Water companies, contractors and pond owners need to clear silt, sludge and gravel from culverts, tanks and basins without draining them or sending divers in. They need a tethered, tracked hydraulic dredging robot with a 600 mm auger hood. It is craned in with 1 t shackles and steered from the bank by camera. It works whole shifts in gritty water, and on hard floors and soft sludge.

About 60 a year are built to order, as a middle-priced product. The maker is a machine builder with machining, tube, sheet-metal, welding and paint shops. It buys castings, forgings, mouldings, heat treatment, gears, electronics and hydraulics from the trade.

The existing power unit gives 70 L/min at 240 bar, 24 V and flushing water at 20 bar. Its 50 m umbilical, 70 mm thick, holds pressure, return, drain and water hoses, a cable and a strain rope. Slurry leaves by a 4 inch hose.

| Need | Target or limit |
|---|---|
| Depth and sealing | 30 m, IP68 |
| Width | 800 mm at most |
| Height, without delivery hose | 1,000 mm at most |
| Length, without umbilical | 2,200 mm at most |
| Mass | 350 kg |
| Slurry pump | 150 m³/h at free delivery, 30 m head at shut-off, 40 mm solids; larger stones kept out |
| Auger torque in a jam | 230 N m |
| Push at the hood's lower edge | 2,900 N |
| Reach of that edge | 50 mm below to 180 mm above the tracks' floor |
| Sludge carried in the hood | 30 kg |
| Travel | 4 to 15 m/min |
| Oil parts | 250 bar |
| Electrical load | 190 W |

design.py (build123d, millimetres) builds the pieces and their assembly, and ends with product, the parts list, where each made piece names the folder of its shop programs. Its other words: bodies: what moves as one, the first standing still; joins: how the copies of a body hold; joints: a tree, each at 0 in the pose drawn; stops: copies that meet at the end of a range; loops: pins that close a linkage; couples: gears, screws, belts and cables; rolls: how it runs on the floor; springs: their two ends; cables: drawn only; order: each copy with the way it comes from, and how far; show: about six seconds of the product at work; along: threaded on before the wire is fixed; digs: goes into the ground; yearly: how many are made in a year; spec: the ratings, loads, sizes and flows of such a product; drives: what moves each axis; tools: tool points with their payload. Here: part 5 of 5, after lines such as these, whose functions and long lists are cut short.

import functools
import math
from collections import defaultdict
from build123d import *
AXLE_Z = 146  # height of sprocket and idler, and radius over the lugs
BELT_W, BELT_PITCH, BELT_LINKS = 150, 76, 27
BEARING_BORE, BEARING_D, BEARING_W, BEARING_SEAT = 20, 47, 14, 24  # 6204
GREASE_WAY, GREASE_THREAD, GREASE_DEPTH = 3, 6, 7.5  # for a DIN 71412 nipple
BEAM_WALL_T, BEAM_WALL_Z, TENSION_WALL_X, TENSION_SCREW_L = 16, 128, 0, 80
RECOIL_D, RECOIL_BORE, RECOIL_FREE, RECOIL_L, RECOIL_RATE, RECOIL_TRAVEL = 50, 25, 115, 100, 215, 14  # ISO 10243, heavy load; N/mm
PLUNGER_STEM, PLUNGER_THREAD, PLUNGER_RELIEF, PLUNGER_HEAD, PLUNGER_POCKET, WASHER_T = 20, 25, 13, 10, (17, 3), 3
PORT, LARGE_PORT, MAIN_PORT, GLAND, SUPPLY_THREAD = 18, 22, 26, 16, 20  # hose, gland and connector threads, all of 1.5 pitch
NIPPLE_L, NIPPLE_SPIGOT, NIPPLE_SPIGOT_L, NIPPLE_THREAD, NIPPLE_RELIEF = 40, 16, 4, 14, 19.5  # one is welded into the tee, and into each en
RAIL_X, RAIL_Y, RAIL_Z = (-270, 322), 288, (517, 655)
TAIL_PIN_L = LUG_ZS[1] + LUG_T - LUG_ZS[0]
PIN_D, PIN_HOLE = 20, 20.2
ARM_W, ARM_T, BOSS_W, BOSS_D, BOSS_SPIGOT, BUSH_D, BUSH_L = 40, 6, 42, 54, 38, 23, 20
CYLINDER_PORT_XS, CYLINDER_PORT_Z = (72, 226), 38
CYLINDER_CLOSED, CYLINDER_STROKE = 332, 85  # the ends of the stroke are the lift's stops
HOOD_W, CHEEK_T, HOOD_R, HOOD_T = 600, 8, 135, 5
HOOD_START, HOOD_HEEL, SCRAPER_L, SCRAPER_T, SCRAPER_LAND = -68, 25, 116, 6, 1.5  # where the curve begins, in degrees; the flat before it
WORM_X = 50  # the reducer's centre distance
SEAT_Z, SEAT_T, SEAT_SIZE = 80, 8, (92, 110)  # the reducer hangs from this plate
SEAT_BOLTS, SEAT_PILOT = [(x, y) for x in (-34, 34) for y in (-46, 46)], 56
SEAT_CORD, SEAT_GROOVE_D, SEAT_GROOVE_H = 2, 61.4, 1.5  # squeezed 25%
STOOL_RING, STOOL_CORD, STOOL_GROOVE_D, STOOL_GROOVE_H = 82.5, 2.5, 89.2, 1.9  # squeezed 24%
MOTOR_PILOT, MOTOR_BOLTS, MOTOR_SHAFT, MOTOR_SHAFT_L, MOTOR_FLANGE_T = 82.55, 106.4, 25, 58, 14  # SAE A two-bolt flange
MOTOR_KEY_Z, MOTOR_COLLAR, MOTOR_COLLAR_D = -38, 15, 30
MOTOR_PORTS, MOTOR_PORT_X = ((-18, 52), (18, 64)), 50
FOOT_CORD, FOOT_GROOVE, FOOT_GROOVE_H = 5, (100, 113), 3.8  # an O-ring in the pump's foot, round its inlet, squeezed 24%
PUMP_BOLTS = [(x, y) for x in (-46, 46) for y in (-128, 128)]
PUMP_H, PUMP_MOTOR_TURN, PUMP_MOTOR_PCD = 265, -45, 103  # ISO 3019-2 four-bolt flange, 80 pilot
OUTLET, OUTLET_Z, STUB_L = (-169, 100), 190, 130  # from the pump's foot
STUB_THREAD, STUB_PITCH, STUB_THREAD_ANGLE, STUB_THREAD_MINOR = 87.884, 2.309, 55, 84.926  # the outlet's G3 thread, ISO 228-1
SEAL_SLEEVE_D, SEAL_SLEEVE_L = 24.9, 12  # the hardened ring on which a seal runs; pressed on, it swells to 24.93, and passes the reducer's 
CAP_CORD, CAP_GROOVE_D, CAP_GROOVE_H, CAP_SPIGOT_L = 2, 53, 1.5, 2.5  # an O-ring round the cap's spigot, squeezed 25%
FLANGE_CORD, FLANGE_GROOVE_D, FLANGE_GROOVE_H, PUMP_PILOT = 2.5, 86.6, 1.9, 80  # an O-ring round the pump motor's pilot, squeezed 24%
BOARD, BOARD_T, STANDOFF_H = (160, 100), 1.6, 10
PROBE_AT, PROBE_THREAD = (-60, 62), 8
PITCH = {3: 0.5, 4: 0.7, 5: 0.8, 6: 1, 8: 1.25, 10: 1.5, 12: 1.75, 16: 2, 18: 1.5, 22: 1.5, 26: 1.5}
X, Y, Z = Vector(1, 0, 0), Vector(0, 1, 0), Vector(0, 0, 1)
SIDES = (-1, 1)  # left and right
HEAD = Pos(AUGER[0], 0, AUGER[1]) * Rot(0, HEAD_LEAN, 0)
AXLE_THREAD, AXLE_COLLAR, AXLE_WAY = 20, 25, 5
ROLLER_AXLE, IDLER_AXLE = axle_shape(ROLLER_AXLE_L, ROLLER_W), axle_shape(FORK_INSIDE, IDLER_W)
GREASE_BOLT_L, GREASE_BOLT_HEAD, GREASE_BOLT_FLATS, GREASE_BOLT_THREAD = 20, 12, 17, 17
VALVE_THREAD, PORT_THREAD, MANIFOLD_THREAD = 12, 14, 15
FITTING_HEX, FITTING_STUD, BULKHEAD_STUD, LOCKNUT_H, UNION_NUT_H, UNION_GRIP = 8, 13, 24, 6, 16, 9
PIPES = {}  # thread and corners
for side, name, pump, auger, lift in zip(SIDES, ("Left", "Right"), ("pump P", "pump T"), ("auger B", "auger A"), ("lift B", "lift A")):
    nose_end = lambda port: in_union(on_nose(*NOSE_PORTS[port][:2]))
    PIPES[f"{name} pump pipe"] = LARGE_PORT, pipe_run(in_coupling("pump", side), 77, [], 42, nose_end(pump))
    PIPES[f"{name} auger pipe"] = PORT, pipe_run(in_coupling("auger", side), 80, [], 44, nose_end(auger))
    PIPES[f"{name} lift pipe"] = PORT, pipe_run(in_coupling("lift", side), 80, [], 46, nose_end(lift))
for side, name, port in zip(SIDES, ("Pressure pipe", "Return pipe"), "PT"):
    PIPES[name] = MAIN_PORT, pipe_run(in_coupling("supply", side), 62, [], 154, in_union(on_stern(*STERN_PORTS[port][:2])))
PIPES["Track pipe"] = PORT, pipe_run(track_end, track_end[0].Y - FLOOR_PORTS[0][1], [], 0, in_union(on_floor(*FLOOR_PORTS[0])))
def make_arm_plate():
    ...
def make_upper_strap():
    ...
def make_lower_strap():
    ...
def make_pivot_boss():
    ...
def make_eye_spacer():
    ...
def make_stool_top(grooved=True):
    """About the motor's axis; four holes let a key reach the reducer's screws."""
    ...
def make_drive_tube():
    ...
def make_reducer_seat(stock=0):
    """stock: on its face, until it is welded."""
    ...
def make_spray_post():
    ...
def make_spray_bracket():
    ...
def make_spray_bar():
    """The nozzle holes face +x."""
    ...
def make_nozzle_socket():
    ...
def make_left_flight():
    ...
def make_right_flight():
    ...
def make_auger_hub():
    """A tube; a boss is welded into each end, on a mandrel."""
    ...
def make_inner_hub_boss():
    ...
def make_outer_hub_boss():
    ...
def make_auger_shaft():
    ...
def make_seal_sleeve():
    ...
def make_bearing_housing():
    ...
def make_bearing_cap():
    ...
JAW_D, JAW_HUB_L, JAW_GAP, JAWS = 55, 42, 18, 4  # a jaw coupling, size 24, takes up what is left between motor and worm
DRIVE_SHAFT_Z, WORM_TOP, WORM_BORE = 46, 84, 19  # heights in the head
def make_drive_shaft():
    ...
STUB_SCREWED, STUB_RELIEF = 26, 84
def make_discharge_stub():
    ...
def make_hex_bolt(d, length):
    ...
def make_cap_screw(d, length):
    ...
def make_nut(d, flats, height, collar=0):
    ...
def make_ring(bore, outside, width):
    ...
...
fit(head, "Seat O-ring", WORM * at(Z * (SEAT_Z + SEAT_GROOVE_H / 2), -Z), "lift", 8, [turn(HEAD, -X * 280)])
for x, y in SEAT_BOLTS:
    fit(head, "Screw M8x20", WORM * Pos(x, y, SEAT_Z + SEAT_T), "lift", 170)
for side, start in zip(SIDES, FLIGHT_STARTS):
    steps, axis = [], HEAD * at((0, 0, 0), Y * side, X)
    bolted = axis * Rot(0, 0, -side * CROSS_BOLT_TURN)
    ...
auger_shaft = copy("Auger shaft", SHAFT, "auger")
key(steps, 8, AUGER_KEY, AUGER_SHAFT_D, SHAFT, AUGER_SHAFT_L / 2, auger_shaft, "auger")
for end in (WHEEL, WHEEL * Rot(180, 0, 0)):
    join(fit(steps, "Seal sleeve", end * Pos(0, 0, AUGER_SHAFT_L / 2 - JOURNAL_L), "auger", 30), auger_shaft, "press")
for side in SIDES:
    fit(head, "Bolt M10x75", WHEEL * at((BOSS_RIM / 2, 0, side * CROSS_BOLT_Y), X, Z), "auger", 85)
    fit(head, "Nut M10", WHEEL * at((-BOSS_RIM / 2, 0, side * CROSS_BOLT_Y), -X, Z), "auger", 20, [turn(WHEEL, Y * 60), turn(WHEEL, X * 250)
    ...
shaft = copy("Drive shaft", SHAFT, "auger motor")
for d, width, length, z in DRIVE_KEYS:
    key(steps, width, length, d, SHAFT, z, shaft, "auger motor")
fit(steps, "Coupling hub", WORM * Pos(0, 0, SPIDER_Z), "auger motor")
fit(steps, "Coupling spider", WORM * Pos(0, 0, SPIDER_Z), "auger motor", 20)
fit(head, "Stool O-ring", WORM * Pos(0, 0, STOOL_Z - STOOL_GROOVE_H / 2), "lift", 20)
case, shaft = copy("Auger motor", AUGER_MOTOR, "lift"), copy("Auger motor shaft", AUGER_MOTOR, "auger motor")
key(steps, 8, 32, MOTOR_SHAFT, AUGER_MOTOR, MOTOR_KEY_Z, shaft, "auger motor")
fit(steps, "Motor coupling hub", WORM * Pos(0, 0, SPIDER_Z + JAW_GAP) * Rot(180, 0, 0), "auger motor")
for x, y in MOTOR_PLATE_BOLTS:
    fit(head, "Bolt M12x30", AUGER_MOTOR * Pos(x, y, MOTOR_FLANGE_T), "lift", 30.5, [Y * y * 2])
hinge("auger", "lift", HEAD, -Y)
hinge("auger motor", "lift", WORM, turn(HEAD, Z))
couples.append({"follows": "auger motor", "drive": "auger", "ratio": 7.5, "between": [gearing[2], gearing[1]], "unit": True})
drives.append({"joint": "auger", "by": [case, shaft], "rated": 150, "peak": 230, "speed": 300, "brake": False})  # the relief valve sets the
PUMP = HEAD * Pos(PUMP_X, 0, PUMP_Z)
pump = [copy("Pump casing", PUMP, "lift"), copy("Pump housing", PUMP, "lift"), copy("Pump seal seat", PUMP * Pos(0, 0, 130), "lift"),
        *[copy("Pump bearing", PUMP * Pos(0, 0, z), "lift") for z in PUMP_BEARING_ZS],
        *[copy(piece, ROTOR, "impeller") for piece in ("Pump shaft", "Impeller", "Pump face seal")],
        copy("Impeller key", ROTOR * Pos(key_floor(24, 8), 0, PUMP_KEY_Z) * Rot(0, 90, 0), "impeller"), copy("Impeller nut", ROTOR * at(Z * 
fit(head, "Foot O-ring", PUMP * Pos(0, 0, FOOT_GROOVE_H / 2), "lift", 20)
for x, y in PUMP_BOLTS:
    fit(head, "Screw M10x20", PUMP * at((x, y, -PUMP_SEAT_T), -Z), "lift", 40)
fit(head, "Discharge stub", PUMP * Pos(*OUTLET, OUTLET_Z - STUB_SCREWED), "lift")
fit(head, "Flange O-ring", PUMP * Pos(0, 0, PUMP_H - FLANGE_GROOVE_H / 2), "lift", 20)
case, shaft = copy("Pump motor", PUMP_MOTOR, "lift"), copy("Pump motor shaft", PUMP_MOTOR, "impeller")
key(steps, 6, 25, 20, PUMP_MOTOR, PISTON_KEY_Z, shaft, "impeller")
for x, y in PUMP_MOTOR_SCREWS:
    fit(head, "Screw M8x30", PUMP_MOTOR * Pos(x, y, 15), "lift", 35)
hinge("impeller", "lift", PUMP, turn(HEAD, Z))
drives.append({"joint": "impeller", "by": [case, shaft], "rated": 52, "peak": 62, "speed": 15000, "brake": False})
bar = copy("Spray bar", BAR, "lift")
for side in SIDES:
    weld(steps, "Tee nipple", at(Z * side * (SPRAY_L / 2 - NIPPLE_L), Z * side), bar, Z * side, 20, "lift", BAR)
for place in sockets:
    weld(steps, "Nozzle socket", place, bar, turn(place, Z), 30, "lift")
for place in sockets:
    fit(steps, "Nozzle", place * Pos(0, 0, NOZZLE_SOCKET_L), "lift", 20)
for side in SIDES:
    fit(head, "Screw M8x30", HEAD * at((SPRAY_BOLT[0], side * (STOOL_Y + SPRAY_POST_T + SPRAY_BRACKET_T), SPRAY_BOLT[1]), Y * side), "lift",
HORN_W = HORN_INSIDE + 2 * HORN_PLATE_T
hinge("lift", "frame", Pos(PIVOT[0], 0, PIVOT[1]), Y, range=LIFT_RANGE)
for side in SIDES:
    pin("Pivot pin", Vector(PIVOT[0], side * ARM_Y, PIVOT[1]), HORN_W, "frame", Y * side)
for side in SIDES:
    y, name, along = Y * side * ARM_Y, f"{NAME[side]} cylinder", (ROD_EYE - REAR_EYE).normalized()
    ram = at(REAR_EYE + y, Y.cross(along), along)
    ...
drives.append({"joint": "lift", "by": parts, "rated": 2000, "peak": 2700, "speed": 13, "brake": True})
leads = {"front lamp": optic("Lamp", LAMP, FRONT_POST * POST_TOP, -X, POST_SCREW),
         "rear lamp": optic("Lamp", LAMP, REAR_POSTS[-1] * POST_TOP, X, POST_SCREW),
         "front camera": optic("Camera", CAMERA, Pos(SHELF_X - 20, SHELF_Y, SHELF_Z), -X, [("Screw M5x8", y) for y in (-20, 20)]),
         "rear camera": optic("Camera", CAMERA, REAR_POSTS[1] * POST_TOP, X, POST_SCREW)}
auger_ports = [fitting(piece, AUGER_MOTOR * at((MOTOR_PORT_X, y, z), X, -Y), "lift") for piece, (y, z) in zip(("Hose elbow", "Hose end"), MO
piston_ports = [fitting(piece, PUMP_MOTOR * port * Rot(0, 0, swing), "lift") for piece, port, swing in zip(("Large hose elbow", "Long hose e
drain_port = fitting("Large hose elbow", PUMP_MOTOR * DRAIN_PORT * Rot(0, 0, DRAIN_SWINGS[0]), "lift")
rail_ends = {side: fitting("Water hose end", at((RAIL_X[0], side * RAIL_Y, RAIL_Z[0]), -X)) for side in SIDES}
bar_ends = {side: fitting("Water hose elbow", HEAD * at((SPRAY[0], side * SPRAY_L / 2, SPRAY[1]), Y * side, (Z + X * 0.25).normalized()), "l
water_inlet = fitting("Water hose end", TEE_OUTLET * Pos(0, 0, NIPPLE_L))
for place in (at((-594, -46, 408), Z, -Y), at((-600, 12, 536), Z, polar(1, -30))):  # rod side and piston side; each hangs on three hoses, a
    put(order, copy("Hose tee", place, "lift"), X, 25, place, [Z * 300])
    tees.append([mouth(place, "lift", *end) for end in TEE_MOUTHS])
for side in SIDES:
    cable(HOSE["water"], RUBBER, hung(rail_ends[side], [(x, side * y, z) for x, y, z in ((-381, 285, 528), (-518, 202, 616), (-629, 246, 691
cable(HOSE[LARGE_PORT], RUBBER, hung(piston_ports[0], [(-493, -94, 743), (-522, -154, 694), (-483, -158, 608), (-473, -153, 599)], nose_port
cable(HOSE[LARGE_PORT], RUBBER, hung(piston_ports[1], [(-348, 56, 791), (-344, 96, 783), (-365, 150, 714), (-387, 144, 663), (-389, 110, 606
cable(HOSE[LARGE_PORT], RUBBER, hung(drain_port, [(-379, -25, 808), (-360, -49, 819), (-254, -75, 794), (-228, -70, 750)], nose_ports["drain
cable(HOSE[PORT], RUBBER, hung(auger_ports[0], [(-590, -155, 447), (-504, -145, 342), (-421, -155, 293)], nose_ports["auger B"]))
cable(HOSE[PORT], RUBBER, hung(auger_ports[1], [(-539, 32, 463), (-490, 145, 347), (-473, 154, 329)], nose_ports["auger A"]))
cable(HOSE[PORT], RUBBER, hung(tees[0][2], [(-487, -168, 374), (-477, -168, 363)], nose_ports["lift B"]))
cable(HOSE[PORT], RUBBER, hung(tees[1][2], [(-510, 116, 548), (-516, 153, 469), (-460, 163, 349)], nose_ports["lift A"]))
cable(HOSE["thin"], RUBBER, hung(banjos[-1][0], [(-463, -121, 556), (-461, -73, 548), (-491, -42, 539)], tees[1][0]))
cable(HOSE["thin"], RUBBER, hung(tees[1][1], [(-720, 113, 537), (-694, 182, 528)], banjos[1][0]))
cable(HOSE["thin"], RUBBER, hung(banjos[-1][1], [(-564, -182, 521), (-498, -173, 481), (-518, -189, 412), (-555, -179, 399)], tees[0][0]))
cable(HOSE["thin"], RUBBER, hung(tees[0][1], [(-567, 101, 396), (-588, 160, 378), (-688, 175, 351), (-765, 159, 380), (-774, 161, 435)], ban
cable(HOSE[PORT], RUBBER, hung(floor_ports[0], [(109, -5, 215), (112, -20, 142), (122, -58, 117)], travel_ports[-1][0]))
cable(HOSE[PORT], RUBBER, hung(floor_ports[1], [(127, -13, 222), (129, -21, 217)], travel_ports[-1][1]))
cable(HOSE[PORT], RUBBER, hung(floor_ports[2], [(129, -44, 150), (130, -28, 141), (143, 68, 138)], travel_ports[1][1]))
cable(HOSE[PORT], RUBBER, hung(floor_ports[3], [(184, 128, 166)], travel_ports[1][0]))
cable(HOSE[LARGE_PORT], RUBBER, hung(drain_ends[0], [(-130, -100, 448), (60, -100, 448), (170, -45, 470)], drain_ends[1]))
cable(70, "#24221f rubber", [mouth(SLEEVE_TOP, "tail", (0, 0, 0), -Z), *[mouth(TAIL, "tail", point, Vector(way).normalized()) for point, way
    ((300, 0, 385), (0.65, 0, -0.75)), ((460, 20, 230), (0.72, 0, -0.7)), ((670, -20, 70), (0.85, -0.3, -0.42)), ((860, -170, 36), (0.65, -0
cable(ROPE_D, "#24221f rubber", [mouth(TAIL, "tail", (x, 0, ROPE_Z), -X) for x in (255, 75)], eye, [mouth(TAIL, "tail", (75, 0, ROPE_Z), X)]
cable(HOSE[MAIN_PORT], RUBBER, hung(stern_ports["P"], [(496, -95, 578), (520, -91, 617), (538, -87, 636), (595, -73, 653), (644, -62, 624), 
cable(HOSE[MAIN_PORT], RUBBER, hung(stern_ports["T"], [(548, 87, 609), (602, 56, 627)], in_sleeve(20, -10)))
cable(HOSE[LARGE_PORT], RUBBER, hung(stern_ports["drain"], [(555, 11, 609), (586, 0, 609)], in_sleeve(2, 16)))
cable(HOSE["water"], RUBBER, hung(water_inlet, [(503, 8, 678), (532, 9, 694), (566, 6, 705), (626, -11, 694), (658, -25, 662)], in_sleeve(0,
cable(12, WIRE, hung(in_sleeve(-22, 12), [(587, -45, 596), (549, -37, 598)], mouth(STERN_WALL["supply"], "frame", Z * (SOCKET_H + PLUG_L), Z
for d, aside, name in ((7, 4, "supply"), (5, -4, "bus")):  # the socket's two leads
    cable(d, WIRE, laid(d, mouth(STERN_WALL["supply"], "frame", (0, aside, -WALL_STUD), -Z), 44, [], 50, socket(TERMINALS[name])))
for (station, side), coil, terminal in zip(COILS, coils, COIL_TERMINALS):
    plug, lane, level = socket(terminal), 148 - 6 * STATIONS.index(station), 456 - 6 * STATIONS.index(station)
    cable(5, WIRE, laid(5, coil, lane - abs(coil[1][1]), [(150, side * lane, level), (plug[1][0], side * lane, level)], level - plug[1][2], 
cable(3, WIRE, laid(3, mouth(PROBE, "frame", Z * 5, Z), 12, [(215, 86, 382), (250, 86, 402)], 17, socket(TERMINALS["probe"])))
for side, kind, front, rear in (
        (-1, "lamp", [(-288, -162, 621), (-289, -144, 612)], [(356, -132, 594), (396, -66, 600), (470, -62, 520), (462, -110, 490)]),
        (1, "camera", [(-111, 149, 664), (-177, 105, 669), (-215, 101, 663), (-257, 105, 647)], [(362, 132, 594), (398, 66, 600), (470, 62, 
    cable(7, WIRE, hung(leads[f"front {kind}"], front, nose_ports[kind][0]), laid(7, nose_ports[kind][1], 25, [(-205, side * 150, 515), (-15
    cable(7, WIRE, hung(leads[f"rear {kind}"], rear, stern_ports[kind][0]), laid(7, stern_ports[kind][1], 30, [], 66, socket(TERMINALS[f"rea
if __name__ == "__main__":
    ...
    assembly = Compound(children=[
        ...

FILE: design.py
        *copies("Stool top", make_stool_top()),  # Stool top
        *copies("Drive tube", make_drive_tube()),  # Drive tube
        *copies("Reducer seat", make_reducer_seat()),  # Reducer seat
        *copies("Spray post", make_spray_post()),  # Spray post
        *copies("Arm plate", make_arm_plate()),  # Arm plate
        *copies("Pivot boss", make_pivot_boss()),  # Pivot boss
        *copies("Upper strap", make_upper_strap()),  # Upper strap
        *copies("Lower strap", make_lower_strap()),  # Lower strap
        *copies("Pivot bush", make_ring(PIN_D + 0.05, BUSH_D, BUSH_L)),  # Pivot bush
        *copies("Seat O-ring", make_o_ring(SEAT_PILOT, SEAT_CORD)),  # Seat O-ring
        *copies("Reducer case", make_reducer_case()),  # Reducer case
        *copies("Reducer wheel", make_reducer_wheel()),  # Reducer wheel
        *copies("Reducer worm", make_reducer_worm()),  # Reducer worm
        *copies("Reducer wheel bearing", make_ring(*WHEEL_BEARING)),  # Reducer wheel bearing
        *copies("Reducer wheel seal", make_lip_seal(WHEEL_SEAL[0] - 0.6, WHEEL_SEAL[1])),  # Reducer wheel seal
        *copies("Reducer water seal", make_lip_seal(WHEEL_SEAL[0] - 0.6, WHEEL_SEAL[1])),  # Reducer water seal
        *copies("Reducer worm bearing", make_ring(*WORM_BEARING)),  # Reducer worm bearing
        *copies("Reducer worm seal", make_lip_seal(29.4, 47)),  # Reducer worm seal
        *copies("Auger hub", make_auger_hub()),  # Auger hub
        *copies("Inner hub boss", make_inner_hub_boss()),  # Inner hub boss
        *copies("Outer hub boss", make_outer_hub_boss()),  # Outer hub boss
        *copies("Left flight", make_left_flight()),  # Left flight
        *copies("Right flight", make_right_flight()),  # Right flight
        *copies("Auger shaft", make_auger_shaft()),  # Auger shaft
        *copies("Seal sleeve", make_seal_sleeve()),  # Seal sleeve
        *copies("Key 8x50", make_key(8, 50)),  # Key 8x50
        *copies("Bolt M10x75", make_hex_bolt(10, 75)),  # Bolt M10x75
        *copies("Nut M10", make_nut(10, 16, 8.4, 3)),  # Nut M10
        *copies("Bearing housing", make_bearing_housing()),  # Bearing housing
        *copies("Auger seal", make_lip_seal(SEAL_SLEEVE_D, 40)),  # Auger seal
        *copies("Shaft circlip", make_shaft_circlip()),  # Shaft circlip
        *copies("Cap O-ring", make_o_ring(BEARING_D, CAP_CORD)),  # Cap O-ring
        *copies("Bearing cap", make_bearing_cap()),  # Bearing cap
        *copies("Cap bolt", make_hex_bolt(8, 30)),  # Cap bolt
        *copies("Drive shaft", make_drive_shaft()),  # Drive shaft
        *copies("Key 6x25", make_key(6, 25)),  # Key 6x25
        *copies("Coupling hub", make_coupling_hub(WORM_BORE, 6)),  # Coupling hub
        *copies("Coupling spider", make_coupling_spider()),  # Coupling spider
        *copies("Motor coupling hub", make_coupling_hub(MOTOR_SHAFT, 8)),  # Motor coupling hub
        *copies("Stool O-ring", make_o_ring(STOOL_RING, STOOL_CORD)),  # Stool O-ring
        *copies("Auger motor", make_orbital_motor(157, MOTOR_COLLAR_D)),  # Auger motor
        *copies("Auger motor shaft", make_keyed_shaft()),  # Auger motor shaft
        *copies("Bolt M12x30", make_hex_bolt(12, 30)),  # Bolt M12x30
        *copies("Foot O-ring", make_o_ring(FOOT_GROOVE[0], FOOT_CORD)),  # Foot O-ring
        *copies("Pump casing", make_pump_casing()),  # Pump casing
        *copies("Pump housing", make_pump_housing()),  # Pump housing
        *copies("Pump seal seat", make_ring(32, 50, 10)),  # Pump seal seat
        *copies("Pump bearing", make_ring(*PUMP_BEARING)),  # Pump bearing
        *copies("Pump shaft", make_pump_shaft()),  # Pump shaft
        *copies("Impeller", make_impeller()),  # Impeller
        *copies("Pump face seal", make_face_seal()),  # Pump face seal
        *copies("Impeller key", make_key(8, PUMP_KEY_L)),  # Impeller key
        *copies("Impeller nut", make_nut(16, 24, 14.8)),  # Impeller nut
        *copies("Screw M10x20", make_cap_screw(10, 20)),  # Screw M10x20
        *copies("Discharge stub", make_discharge_stub()),  # Discharge stub
        *copies("Flange O-ring", make_o_ring(PUMP_PILOT, FLANGE_CORD)),  # Flange O-ring
        *copies("Pump motor", make_piston_motor()),  # Pump motor
        *copies("Pump motor shaft", make_piston_shaft()),  # Pump motor shaft
        *copies("Screw M8x30", make_cap_screw(8, 30)),  # Screw M8x30
        *copies("Spray bar", make_spray_bar()),  # Spray bar
        *copies("Spray bracket", make_spray_bracket()),  # Spray bracket
        *copies("Nozzle socket", make_nozzle_socket()),  # Nozzle socket
        *copies("Nozzle", make_nozzle()),  # Nozzle
        *copies("Pivot pin", make_shoulder_screw(HORN_W)),  # Pivot pin
        *copies("Cylinder barrel", make_cylinder_barrel()),  # Cylinder barrel
        *copies("Cylinder rod", make_cylinder_rod()),  # Cylinder rod
        *copies("Eye spacer", make_eye_spacer()),  # Eye spacer
        *copies("Cylinder pin", make_shoulder_screw(HORN_W)),  # Cylinder pin
        *copies("Rod pin", make_shoulder_screw(ARM_W)),  # Rod pin
        *copies("Banjo", make_banjo()),  # Banjo
        *copies("Lamp stirrup", make_stirrup(LAMP)),  # Lamp stirrup
        *copies("Screw M8x16", make_cap_screw(8, 16)),  # Screw M8x16
        *copies("Lamp housing", make_housing(LAMP)),  # Lamp housing
        *copies("Lamp face", make_window(LAMP, LEDS, 17)),  # Lamp face
        *copies("Lamp lenses", make_lenses(LAMP, LEDS, 17)),  # Lamp lenses
        *copies("Camera stirrup", make_stirrup(CAMERA)),  # Camera stirrup
        *copies("Screw M5x8", make_cap_screw(5, 8)),  # Screw M5x8
        *copies("Camera housing", make_housing(CAMERA)),  # Camera housing
        *copies("Camera face", make_window(CAMERA, LED_RING, 9)),  # Camera face
        *copies("Camera lenses", make_lenses(CAMERA, LED_RING, 9)),  # Camera lenses
        *copies("Hose elbow", make_hose_end(PORT, 12, ELBOW_H)),  # Hose elbow
        *copies("Large hose elbow", make_hose_end(LARGE_PORT, 12, ELBOW_H)),  # Large hose elbow
        *copies("Long hose elbow", make_hose_end(LARGE_PORT, 12, LONG_ELBOW_H)),  # Long hose elbow
        *copies("Water hose end", make_hose_end("water", 0)),  # Water hose end
        *copies("Water hose elbow", make_hose_end("water", 0, ELBOW_H)),  # Water hose elbow
        *copies("Hose tee", make_hose_tee()),  # Hose tee
    ])

STEEL, STRONG = "mild steel S235", "structural steel S355"
GREEN, BLACK, BLUE, YELLOW, ZINC = "#00a36c paint", "#1b1d1f paint", "#1896e6 paint", "#d6d400 paint", "zinc steel"


def made(finish, material, *names):
    return {name: {"folder": name.lower().replace(" ", "_"), "material": material, "finish": finish} for name in names}


def bought(what, material, finish, grams, *threads):
    return {"bought": what, "material": material, "finish": finish, "grams": grams} | ({"threads": list(threads)} if threads else {})


def male(d, length, pitch=1.5, start=(0, 0, 0)):
    return {"male": True, "d": d, "pitch": pitch, "from": listed(start), "to": listed(Vector(start) - Z * length)}


def female(d, start, way, length, pitch=None):
    return {"male": False, "d": d, "pitch": pitch or PITCH[d], "from": listed(start), "to": listed(Vector(start) + way * length)}


def standard(what, finish=ZINC):
    return {"bought": what, "finish": finish}


TRAVEL_MOTOR = "orbital hydraulic motor 250 cm3 with low-speed valving, SAE A flange, splined shaft 6 x 26 x 32, high-pressure shaft seal, 16 MPa"
AUGER_DRIVE = "orbital hydraulic motor 25 cm3, SAE A flange, 25 mm keyed shaft, high-pressure shaft seal, 16 MPa"
PISTON_MOTOR = "bent-axis piston hydraulic motor 18 cm3, ISO 3019-2 flange 80, 35 MPa, 8000 r/min, M22 x 1.5 drain, high-pressure shaft seal for 10 bar in the case at 2500 r/min"
REDUCER = ("submersible worm reducer (gearbox), IP68 to 50 m, double enveloping, size 50, 7.5:1, 150 N m at 50 r/min, hollow output 25 mm for 7 kN of thrust, "
           "oil filled, no breather, O-ring covers, 10 bar water seals and a grease barrier outside its oil seals")
SLURRY_PUMP = "submersible slurry pump 3 inch, 150 m3/h at free delivery, 30 m head at shut-off, 40 mm solids, suction flange grooved for an O-ring"
CYLINDER = f"double-acting hydraulic cylinder, bore 40, rod 25, stroke {CYLINDER_STROKE}, {CYLINDER_CLOSED} between its 20 mm eyes when closed, 250 bar"
SIZE_03, SIZE_05 = "ISO 4401 size 03, 31.5 MPa", "ISO 4401 size 05, 31.5 MPa"
LED_LAMP, VIDEO = "underwater LED lamp 24 V 9 W, IP68", "underwater camera 24 V 4 W with LED ring, IP68"
MOTOR_THREADS = [female(PORT, (MOTOR_PORT_X, y, z), -X, PORT_THREAD) for y, z in MOTOR_PORTS]
SHAFT_THREAD = female(8, -Z * MOTOR_SHAFT_L, Z, 18)
swivel_nut = lambda thread: female(thread, -Z * 12, Z, 12)
outer_stud = lambda thread: male(thread, FITTING_STUD, start=Z * FITTING_TOP)
pivot_threads = lambda size: [female(6, Y * side * (size[1] / 2 + 4), Y * -side, 11) for side in SIDES]

# Every screw without a locknut goes in with threadlocker, and every weldment is blasted, primed and painted after welding.
# Bearings are k5 on their shafts, N7 in the wheels and H7 in the auger's housings; all are drawn at the nominal size
pieces = {
    **made(GREEN, STEEL, "Manifold pad", "Board tray", "Floor rib", "Stern rib", "Horn plate", "Horn web", "Horn strap", "Lamp post", "Shelf", "Shelf gusset",
           "Lower lug", "Upper lug", "Rail tee", "Tee nipple", "Rail clip", "Rail cap", "Tail knuckle", "Tail cover", "Cheek", "Bearing pad", "Trough", "Trough rib", "Trough end",
           "Pump seat", "Stool wall", "Stool back", "Stool top", "Drive tube", "Reducer seat", "Spray post", "Arm plate", "Pivot boss", "Upper strap", "Lower strap",
           "Bearing housing", "Bearing cap", "Spray bracket", "Nozzle socket"),
    **made(GREEN, STRONG, "Floor", "Inner wall", "Pedestal", "Cross tube", "Left side", "Right side", "Nose", "Stern", "Nose facet", "Stern facet", "Lid flange", "Lifting eye",
           "Left rail", "Right rail", "Spray bar", "Tail side", "Right tail side", "Guard", "Hood shell", "Scraper"),
    **made(BLACK, STEEL, "Inner beam plate", "Outer beam plate", "Beam top", "Beam wall", "Beam end", "Guard spacer", "Fork cheek", "Fork back", "Fork guide"),
    **made(BLACK, STRONG, "Motor plate", "Motor gusset"),
    **made("#6f7a3c paint", STRONG, "Left flight", "Right flight"),
    **made("#77705f paint", STEEL, "Auger hub", "Inner hub boss", "Outer hub boss"),
    **made(BLACK, "steel C45", "Roller", "Recoil plunger"),
    **made(BLACK, "alloy steel 42CrMo4", "Sprocket hub"),  # from bar that is sold quenched and tempered
    **made(BLACK, "ductile iron", "Idler"),
    **made(BLACK, "wear steel 450 HB", "Sprocket"),
    **made(ZINC, STEEL, "End washer", "Eye spacer", *PIPES),
    **made("stainless steel", "stainless steel 304", "Grease bolt", "Gasket stop", "Discharge stub"),
    **made("stainless steel", "stainless steel 420", "Roller axle", "Idler axle", "Seal sleeve"),  # hardened and ground, for the seals' lips
    **made("stainless steel", "stainless steel 420", "Auger shaft", "Drive shaft"),  # from bar that is sold quenched and tempered
    **made("blackened steel", "steel C45", "Manifold"),
    **made("#b4682c paint", "aluminium 6061-T6", "Lid"),
    **made("black rubber", "rubber NBR", "Lid gasket"),
    **made("green plastic", "FR4", "Driver board"),
    "Track belt": bought(f"rubber track {BELT_W} x {BELT_PITCH} x {BELT_LINKS}, with steel cords and inserts", "rubber", "#2e322e rubber", 13000),
    "Recoil spring": bought(f"compression spring for dies, ISO 10243 heavy load, {RECOIL_D} x {RECOIL_BORE}, free length {RECOIL_FREE}, {RECOIL_RATE} N/mm, ground ends, powder coated",
                            "spring steel", BLACK, 720),
    "Travel motor": bought(TRAVEL_MOTOR, "cast iron", BLACK, 7400, *MOTOR_THREADS),
    "Travel motor shaft": bought(TRAVEL_MOTOR, "steel", "steel", 1100, SHAFT_THREAD),
    "Auger motor": bought(AUGER_DRIVE, "cast iron", "#4db4ea paint", 6200, *MOTOR_THREADS),
    "Auger motor shaft": bought(AUGER_DRIVE, "steel", "steel", 1100, SHAFT_THREAD),
    "Pump motor": bought(PISTON_MOTOR, "cast iron", "#7d746a paint", 7600, *[female(LARGE_PORT, p.position, -turn(p, Z), PORT_THREAD) for p in (*PISTON_PORTS, DRAIN_PORT)]),
    "Pump motor shaft": bought(PISTON_MOTOR, "steel", "steel", 1200),
    "Reducer case": bought(REDUCER, "cast iron", GREEN, 6500, *[female(8, (WORM_X + x, y, SEAT_Z), -Z, 12) for x, y in SEAT_BOLTS]),
    "Reducer wheel": bought(REDUCER, "bronze", "bronze", 1200),
    "Reducer worm": bought(REDUCER, "steel", "steel", 500),
    "Reducer wheel bearing": bought(REDUCER, "steel", "steel", 190),
    "Reducer worm bearing": bought(REDUCER, "steel", "steel", 45),
    "Reducer wheel seal": bought(REDUCER, "rubber", "black rubber", 20),
    "Reducer water seal": bought(REDUCER, "rubber", "black rubber", 24),
    "Reducer worm seal": bought(REDUCER, "rubber", "black rubber", 12),
    "Pump casing": bought(SLURRY_PUMP, "cast iron", YELLOW, 18000, female(STUB_THREAD, (*OUTLET, OUTLET_Z), -Z, 28, STUB_PITCH), *[female(10, (x, y, 0), Z, 17) for x, y in PUMP_BOLTS]),
    "Pump housing": bought(SLURRY_PUMP, "cast iron", YELLOW, 17000, *[female(8, Vector(x, y, PUMP_H).rotate(Axis.Z, PUMP_MOTOR_TURN), -Z, 18) for x, y in PUMP_MOTOR_SCREWS]),
    "Impeller": bought(SLURRY_PUMP, "cast iron", "grey steel", 3500),
    "Pump shaft": bought(SLURRY_PUMP, "stainless steel", "stainless steel", 1100),
    "Pump bearing": bought(SLURRY_PUMP, "steel", "steel", 200),
    "Pump face seal": bought(SLURRY_PUMP, "stainless steel", "stainless steel", 150),
    "Pump seal seat": bought(SLURRY_PUMP, "ceramic", "dark grey paint", 35),
    "Impeller key": bought(SLURRY_PUMP, "stainless steel", "stainless steel", 13),
    "Impeller nut": bought(SLURRY_PUMP, "stainless steel", "stainless steel", 34),
    "Cylinder barrel": bought(CYLINDER, "steel", BLUE, 2400, *[female(PORT, (x, 0, CYLINDER_PORT_Z), -Z, 12) for x in CYLINDER_PORT_XS]),
    "Cylinder rod": bought(CYLINDER, "steel, hard chromed", "#27ab82 paint", 1450),
    "Pump valve": bought(f"compact solenoid directional valve 4/2, A and B to T at rest, P to B when on, {SIZE_05}, 120 L/min, coil 24 V 30 W with flying leads", "cast iron", "dark grey paint", 2600),
    "Auger valve": bought(f"solenoid directional valve 4/3, A and B to T at the centre, {SIZE_03}, 80 L/min, coils 24 V 30 W with flying leads", "cast iron", "dark grey paint", 2000),
    "Lift valve": bought(f"proportional directional valve 4/3, A and B to T at the centre, {SIZE_03}, 2.5 L/min at 1 MPa, 0.7 mm throttle insert in P, coils 24 V 30 W with flying leads", "cast iron", "dark grey paint", 2000),
    "Travel valve": bought(f"proportional directional valve 4/3, closed centre, {SIZE_03}, 6 L/min at 1 MPa, coils 24 V 30 W with flying leads", "cast iron", "dark grey paint", 2000),
    "Pump flow regulator": bought(f"sandwich pressure-compensated flow regulator in P, for up to 70 L/min, set to 46 L/min, least drop 1 MPa, {SIZE_05}", "steel", ZINC, 3000),
    "Auger flow regulator": bought(f"sandwich pressure-compensated flow regulator in P, set to 10 L/min, {SIZE_03}", "steel", ZINC, 1300),
    **{f"{name} reducing valve": bought(f"sandwich pressure reducing valve in P, set to {mpa} MPa, {SIZE_03}", "steel", ZINC, 1200) for name, mpa in (("Lift", 16), ("Travel", 13))},
    "Lift lock": bought(f"sandwich double counterbalance valve in A and B, set to 18 MPa, {SIZE_03}", "steel", ZINC, 1200),
    "Auger relief valve": bought(f"sandwich cross-port relief valve, set to 10.5 MPa, {SIZE_03}", "steel", ZINC, 1400),
    "Compensator": bought(f"sandwich pressure compensator in P, 0.9 MPa over the load, {SIZE_03}", "steel", ZINC, 1000),
    **{f"{kind} {part}": bought(what, material, finish, grams, *threads) for kind, what, size, weight in (("Lamp", LED_LAMP, LAMP, 900), ("Camera", VIDEO, CAMERA, 600))
       for part, material, finish, grams, threads in (("housing", "stainless steel", "#d8d5cc paint", weight, pivot_threads(size)), ("face", "glass", "#22302c plastic", 50, ()), ("lenses", "acrylic", "#e8ecec plastic", 25, ()))},
    "Lamp stirrup": bought("swivel bracket for a 125 mm underwater lamp", "stainless steel", "#6b7480 paint", 150),
    "Camera stirrup": bought("swivel bracket for an 86 mm underwater camera", "stainless steel", "#6b7480 paint", 135),
    "Leak probe": bought("optical liquid level switch M8, 5 V, for water and oil", "PPSU", "black plastic", 4, male(PROBE_THREAD, 20, PITCH[PROBE_THREAD])),
    "Hull relief valve": bought("pressure relief valve for underwater housings, M22 x 1.5 with O-ring, opens at 0.3 bar, with a hand bleed", "stainless steel", "stainless steel", 130, male(LARGE_PORT, WALL_STUD)),
    "Supply socket": bought("wet-mateable bulkhead connector, 10 poles, 15 A, M20 x 1.5 with O-ring", "brass", "brass", 110, male(SUPPLY_THREAD, WALL_STUD), male(LARGE_PORT, SOCKET_H - 8, start=Z * SOCKET_H)),
    "Supply plug": bought("wet-mateable cable plug, 10 poles, 15 A, with locking sleeve", "POM", "black plastic", 60, swivel_nut(LARGE_PORT)),
    "Coupling hub": bought(f"jaw coupling hub, size 24, {JAW_D} x {JAW_HUB_L}, bore {WORM_BORE} with keyway", "stainless steel", "stainless steel", 740),
    "Motor coupling hub": bought(f"jaw coupling hub, size 24, {JAW_D} x {JAW_HUB_L}, bore {MOTOR_SHAFT} with keyway", "stainless steel", "stainless steel", 670),
    "Coupling spider": bought("jaw coupling spider, size 24, 98 Shore A, 60 N m", "TPU", "#c0281e plastic", 22),
    "Grease nipple": bought("cone-head lubricating nipple, straight, M6 x 1", "steel", ZINC, 3.1, male(GREASE_THREAD, 5.5, 1)),
    "Hose end": bought("crimp hose end DN8, M18 x 1.5 stud with O-ring", "steel", ZINC, 110, male(PORT, 12)),
    "Hose elbow": bought("crimp hose end DN8, 90 degrees, adjustable M18 x 1.5 stud with O-ring", "steel", ZINC, 140, male(PORT, 12)),
    "Large hose elbow": bought("crimp hose end DN12, 90 degrees, adjustable M22 x 1.5 stud with O-ring", "steel", ZINC, 220, male(LARGE_PORT, 12)),
    "Long hose elbow": bought("crimp hose end DN12, 90 degrees, long, adjustable M22 x 1.5 stud with O-ring", "steel", ZINC, 260, male(LARGE_PORT, 12)),
    "Bulkhead end": bought("crimp hose end DN8, M18 x 1.5 swivel nut", "steel", ZINC, 110, swivel_nut(PORT)),
    "Bulkhead elbow": bought("crimp hose end DN8, 90 degrees, M18 x 1.5 swivel nut", "steel", ZINC, 140, swivel_nut(PORT)),
    "Large bulkhead end": bought("crimp hose end DN12, M22 x 1.5 swivel nut", "steel", ZINC, 170, swivel_nut(LARGE_PORT)),
    "Large bulkhead elbow": bought("crimp hose end DN12, 90 degrees, M22 x 1.5 swivel nut", "steel", ZINC, 220, swivel_nut(LARGE_PORT)),
    "Bulkhead union": bought("bulkhead union 12L, ISO 8434-1, with O-ring under its hexagon", "steel", ZINC, 65, male(PORT, BULKHEAD_STUD), outer_stud(PORT)),
    "Large bulkhead union": bought("bulkhead union 15L, ISO 8434-1, with O-ring under its hexagon", "steel", ZINC, 90, male(LARGE_PORT, BULKHEAD_STUD), outer_stud(LARGE_PORT)),
    "Water hose end": bought("crimp hose end DN16, M22 x 1.5 swivel nut", "steel", ZINC, 190, swivel_nut(LARGE_PORT)),
    "Water hose elbow": bought("crimp hose end DN16, 90 degrees, M22 x 1.5 swivel nut", "steel", ZINC, 240, swivel_nut(LARGE_PORT)),
    "Banjo": bought("crimp banjo DN6 with hollow bolt M18 x 1.5 and sealing rings", "steel", "#d9d2a8 paint", 170, male(PORT, 11)),
    "Hose tee": bought("hose tee with two DN6 swivel ends and one DN8", "steel", ZINC, 300),
    "Pipe coupling": bought("stud coupling 12L, ISO 8434-1, M18 x 1.5 stud with elastomer seal", "steel", ZINC, 50, male(PORT, 12), outer_stud(PORT)),
    "Large pipe coupling": bought("stud coupling 15L, ISO 8434-1, M22 x 1.5 stud with elastomer seal", "steel", ZINC, 70, male(LARGE_PORT, 12), outer_stud(LARGE_PORT)),
    "Union nut": bought("union nut 12L, M18 x 1.5, with captive cutting ring", "steel", ZINC, 28, female(PORT, (0, 0, 0), -Z, UNION_GRIP)),
    "Large union nut": bought("union nut 15L, M22 x 1.5, with captive cutting ring", "steel", ZINC, 45, female(LARGE_PORT, (0, 0, 0), -Z, UNION_GRIP)),
    "Screw plug": bought("screw plug DIN908 M18x1.5, steel, hexagon socket 8, with elastomer seal", "steel", ZINC, 33, male(PORT, 12)),
    "Locknut": bought("bulkhead locknut M18 x 1.5", "steel", ZINC, 13, female(PORT, (0, 0, 0), Z, LOCKNUT_H)),
    "Large locknut": bought("bulkhead locknut M22 x 1.5", "steel", ZINC, 22, female(LARGE_PORT, (0, 0, 0), Z, LOCKNUT_H)),
    "Main pipe coupling": bought("stud coupling 18L, ISO 8434-1, rated 31.5 MPa, M22 x 1.5 stud with elastomer seal", "steel", ZINC, 75, male(LARGE_PORT, 12), outer_stud(MAIN_PORT)),
    "Main union nut": bought("union nut 18L, M26 x 1.5, rated 31.5 MPa, with captive cutting ring", "steel", ZINC, 65, female(MAIN_PORT, (0, 0, 0), -Z, UNION_GRIP)),

    "Main bulkhead union": bought("bulkhead union 18L, ISO 8434-1, rated 31.5 MPa, with O-ring under its hexagon", "steel", ZINC, 135, male(MAIN_PORT, BULKHEAD_STUD), outer_stud(MAIN_PORT)),
    "Main locknut": bought("bulkhead locknut M26 x 1.5", "steel", ZINC, 30, female(MAIN_PORT, (0, 0, 0), Z, LOCKNUT_H)),
    "Main bulkhead end": bought("crimp hose end DN12, M26 x 1.5 swivel nut, rated 31.5 MPa", "steel", ZINC, 200, swivel_nut(MAIN_PORT)),
    "Gland": bought("cable gland M16 x 1.5, long thread, cable 5 to 9 mm, IP68, nickel-plated brass", "brass", "chrome", 36, male(GLAND, 16)),
    "Gland nut": standard("ISO4035 M16x1.5"),
    "Socket nut": standard("ISO4035 M20x1.5"),
    "Cap O-ring": standard(f"ORING {BEARING_D}x{CAP_CORD}", "black rubber"),
    "Seat O-ring": standard(f"ORING {SEAT_PILOT}x{SEAT_CORD}", "black rubber"),
    "Stool O-ring": standard(f"ORING {STOOL_RING}x{STOOL_CORD}", "black rubber"),
    "Foot O-ring": standard(f"ORING {FOOT_GROOVE[0]}x{FOOT_CORD}", "black rubber"),
    "Flange O-ring": standard(f"ORING {PUMP_PILOT}x{FLANGE_CORD}", "black rubber"),
    "Nozzle": bought("flat-jet water nozzle M10", "brass", GREEN, 22, male(10, 8)),
    "Standoff": bought("hexagon standoff M3 x 10, male-female", "brass", "brass", 2, male(3, 6, 0.5), female(3, Z * STANDOFF_H, -Z, 7)),
    "Bearing outer ring": standard("BEARING 6204", "steel"),
    "Bearing inner ring": standard("BEARING 6204", "steel"),
    "Circlip": bought("bore circlip DIN 472 47 x 1.75, groove 49.5 x 1.85", "spring steel", "blackened spring steel", 6.5) | {"flexible": True},
    "Shaft circlip": bought("shaft circlip DIN 471 20 x 1.2, groove 19 x 1.3", "spring steel", "blackened spring steel", 1.3) | {"flexible": True},
    "Wheel seal": bought("pressure shaft seal 20 x 47 x 7, type BABSL, 10 bar, nbr, stainless spring", "rubber", "black rubber", 18),
    "Auger seal": bought("pressure shaft seal 25 x 40 x 7, type BABSL, 10 bar, nbr, stainless spring", "rubber", "black rubber", 11),
    "Pivot bush": bought("wrapped composite bush 20 x 23 x 20", "mild steel strip with sintered bronze and PTFE lining", "tin-plated steel", 15),
    **{name: bought(f"shoulder screw 20 x {length}, M16, ISO 7379, 12.9", "steel", finish, grams, male(16, 17.2, 2, (0, 0, -4.8)))
       for name, length, finish, grams in (("Pivot pin", HORN_W, GREEN, 250), ("Cylinder pin", HORN_W, "blackened steel", 250), ("Rod pin", ARM_W, GREEN, 200), ("Tail pin", TAIL_PIN_L, GREEN, 350))},
    "Pin nut": standard("ISO7040 M16", GREEN),
    "Nut M10": standard("ISO7040 M10"),
    "Nut M12": standard("ISO7040 M12"),
    "Nut M16": standard("ISO7040 M16", BLACK),
    "Washer M16": standard("ISO7089 M16", BLACK),
    "Washer M6": standard("ISO7089 M6"),
    "Clip bolt": standard("ISO4017 M6x40", GREEN),
    "Cover bolt": standard("ISO4017 M6x10", GREEN),
    "Tension screw": standard(f"ISO4017 M16x{TENSION_SCREW_L}"),
    "Tension nut": standard("ISO4032 M16"),
    "Guard bolt": standard("ISO4017 M8x16", "blackened steel"),
    "Cap bolt": standard("ISO4017 M8x30", GREEN),
    "Lid screw": standard("ISO7380 M8x25", "blackened steel"),
    **{name: standard({"Bolt": "ISO4017 ", "Screw": "ISO4762 "}[name.split()[0]] + name.split()[1]) for name in places if name.startswith(("Bolt M", "Screw M"))},
    **{f"Key {w}x{length}": bought(f"parallel key DIN6885 A {w} x {h} x {length}, steel C45", "steel", "steel", grams) for w, h, length, grams in ((6, 6, 25, 7), (8, 7, 32, 13), (8, 7, 50, 21))},
}
# threads by which made pieces screw into others
pieces["Grease bolt"]["threads"] = [male(10, GREASE_BOLT_THREAD, start=Z * GREASE_BOLT_THREAD), female(GREASE_THREAD, Z * (GREASE_BOLT_L + GREASE_BOLT_HEAD), -Z, GREASE_DEPTH)]
for name, (outline, _) in (("Roller axle", ROLLER_AXLE), ("Idler axle", IDLER_AXLE)):
    pieces[name]["threads"] = [female(10, (0, 0, 0), Z, AXLE_THREAD), female(10, Z * outline[-1][1], -Z, AXLE_THREAD)]
pieces["Beam wall"]["threads"] = [female(16, (0, AXLE_Z, 0), Z, BEAM_WALL_T)]
pieces["Recoil plunger"]["threads"] = [male(16, PLUNGER_THREAD - WASHER_T, PITCH[16], Z * (PLUNGER_THREAD - WASHER_T))]
pieces["Tee nipple"]["threads"] = [male(LARGE_PORT, NIPPLE_THREAD, start=(0, 0, NIPPLE_L))]
pieces["Discharge stub"]["threads"] = [male(STUB_THREAD, STUB_SCREWED - 6, STUB_PITCH, (0, 0, STUB_SCREWED - 6))]

SCRAPER_EDGE = listed((places["Scraper"][0] * Pos(-SCRAPER_L, 0, SCRAPER_LAND / 2)).position)
product = {
    "name": "Tracked hydraulic dredging robot, 600 mm auger hood",
    "yearly": 60,
    "pieces": pieces,
    "bodies": dict(bodies),
    "joins": joins,
    "joints": sorted(joints, key=lambda joint: joint["on"] != "frame"),
    "stops": stops,
    "springs": springs,
    "loops": loops,
    "couples": couples,
    "drives": drives,
    "tools": [{"on": "Scraper-1", "at": SCRAPER_EDGE, "payload_kg": 30}],
    "rolls": {"along": [-1, 0, 0], "wheels": [["left track", "Sprocket-1"], ["right track", "Sprocket-2"]], "driven_by": "left track"},
    "digs": ["Scraper-1", "Cheek-1", "Cheek-2", "Hood shell-1"],
    "cables": cables,
    "order": order,
    "show": [{"move": {"lift": -6}, "seconds": 0.6},
             {"move": {"left track": 250, "right track": 250, "auger": 720, "impeller": 3600}, "seconds": 2.5, "steady": True},
             {"move": {"lift": 16, "tail": 25}, "seconds": 1.8},
             {"move": {"lift": 0, "tail": 0}, "seconds": 1.3}],
    "spec": {"grams": 350000, "volts": 24, "watts": 190, "ip": 68,
             "loads": [{"in": "Lid-1", "bar": 3},  # 30 m of water, which presses from outside
                       {"in": "Manifold-1", "bar": 250}, {"joint": "auger", "newton_metres": 230},
                       {"on": "Scraper-1", "newtons": 2900, "way": [1, 0, 0], "at": SCRAPER_EDGE}],  # all that the belts can push
             "flows": [{"of": "slurry", "bar": 3, "in": listed((HEAD * Pos(HOOD_R + 20, 0, -40)).position), "out": listed((PUMP * Pos(*OUTLET, OUTLET_Z + STUB_L - 10)).position), "bore": 40},
                       {"of": "water", "bar": 20, "in": listed((TEE_OUTLET * Pos(0, 0, NIPPLE_L - 3)).position), "out": [RAIL_X[0] + 3, -RAIL_Y, RAIL_Z[0]], "bore": 10}]},
}
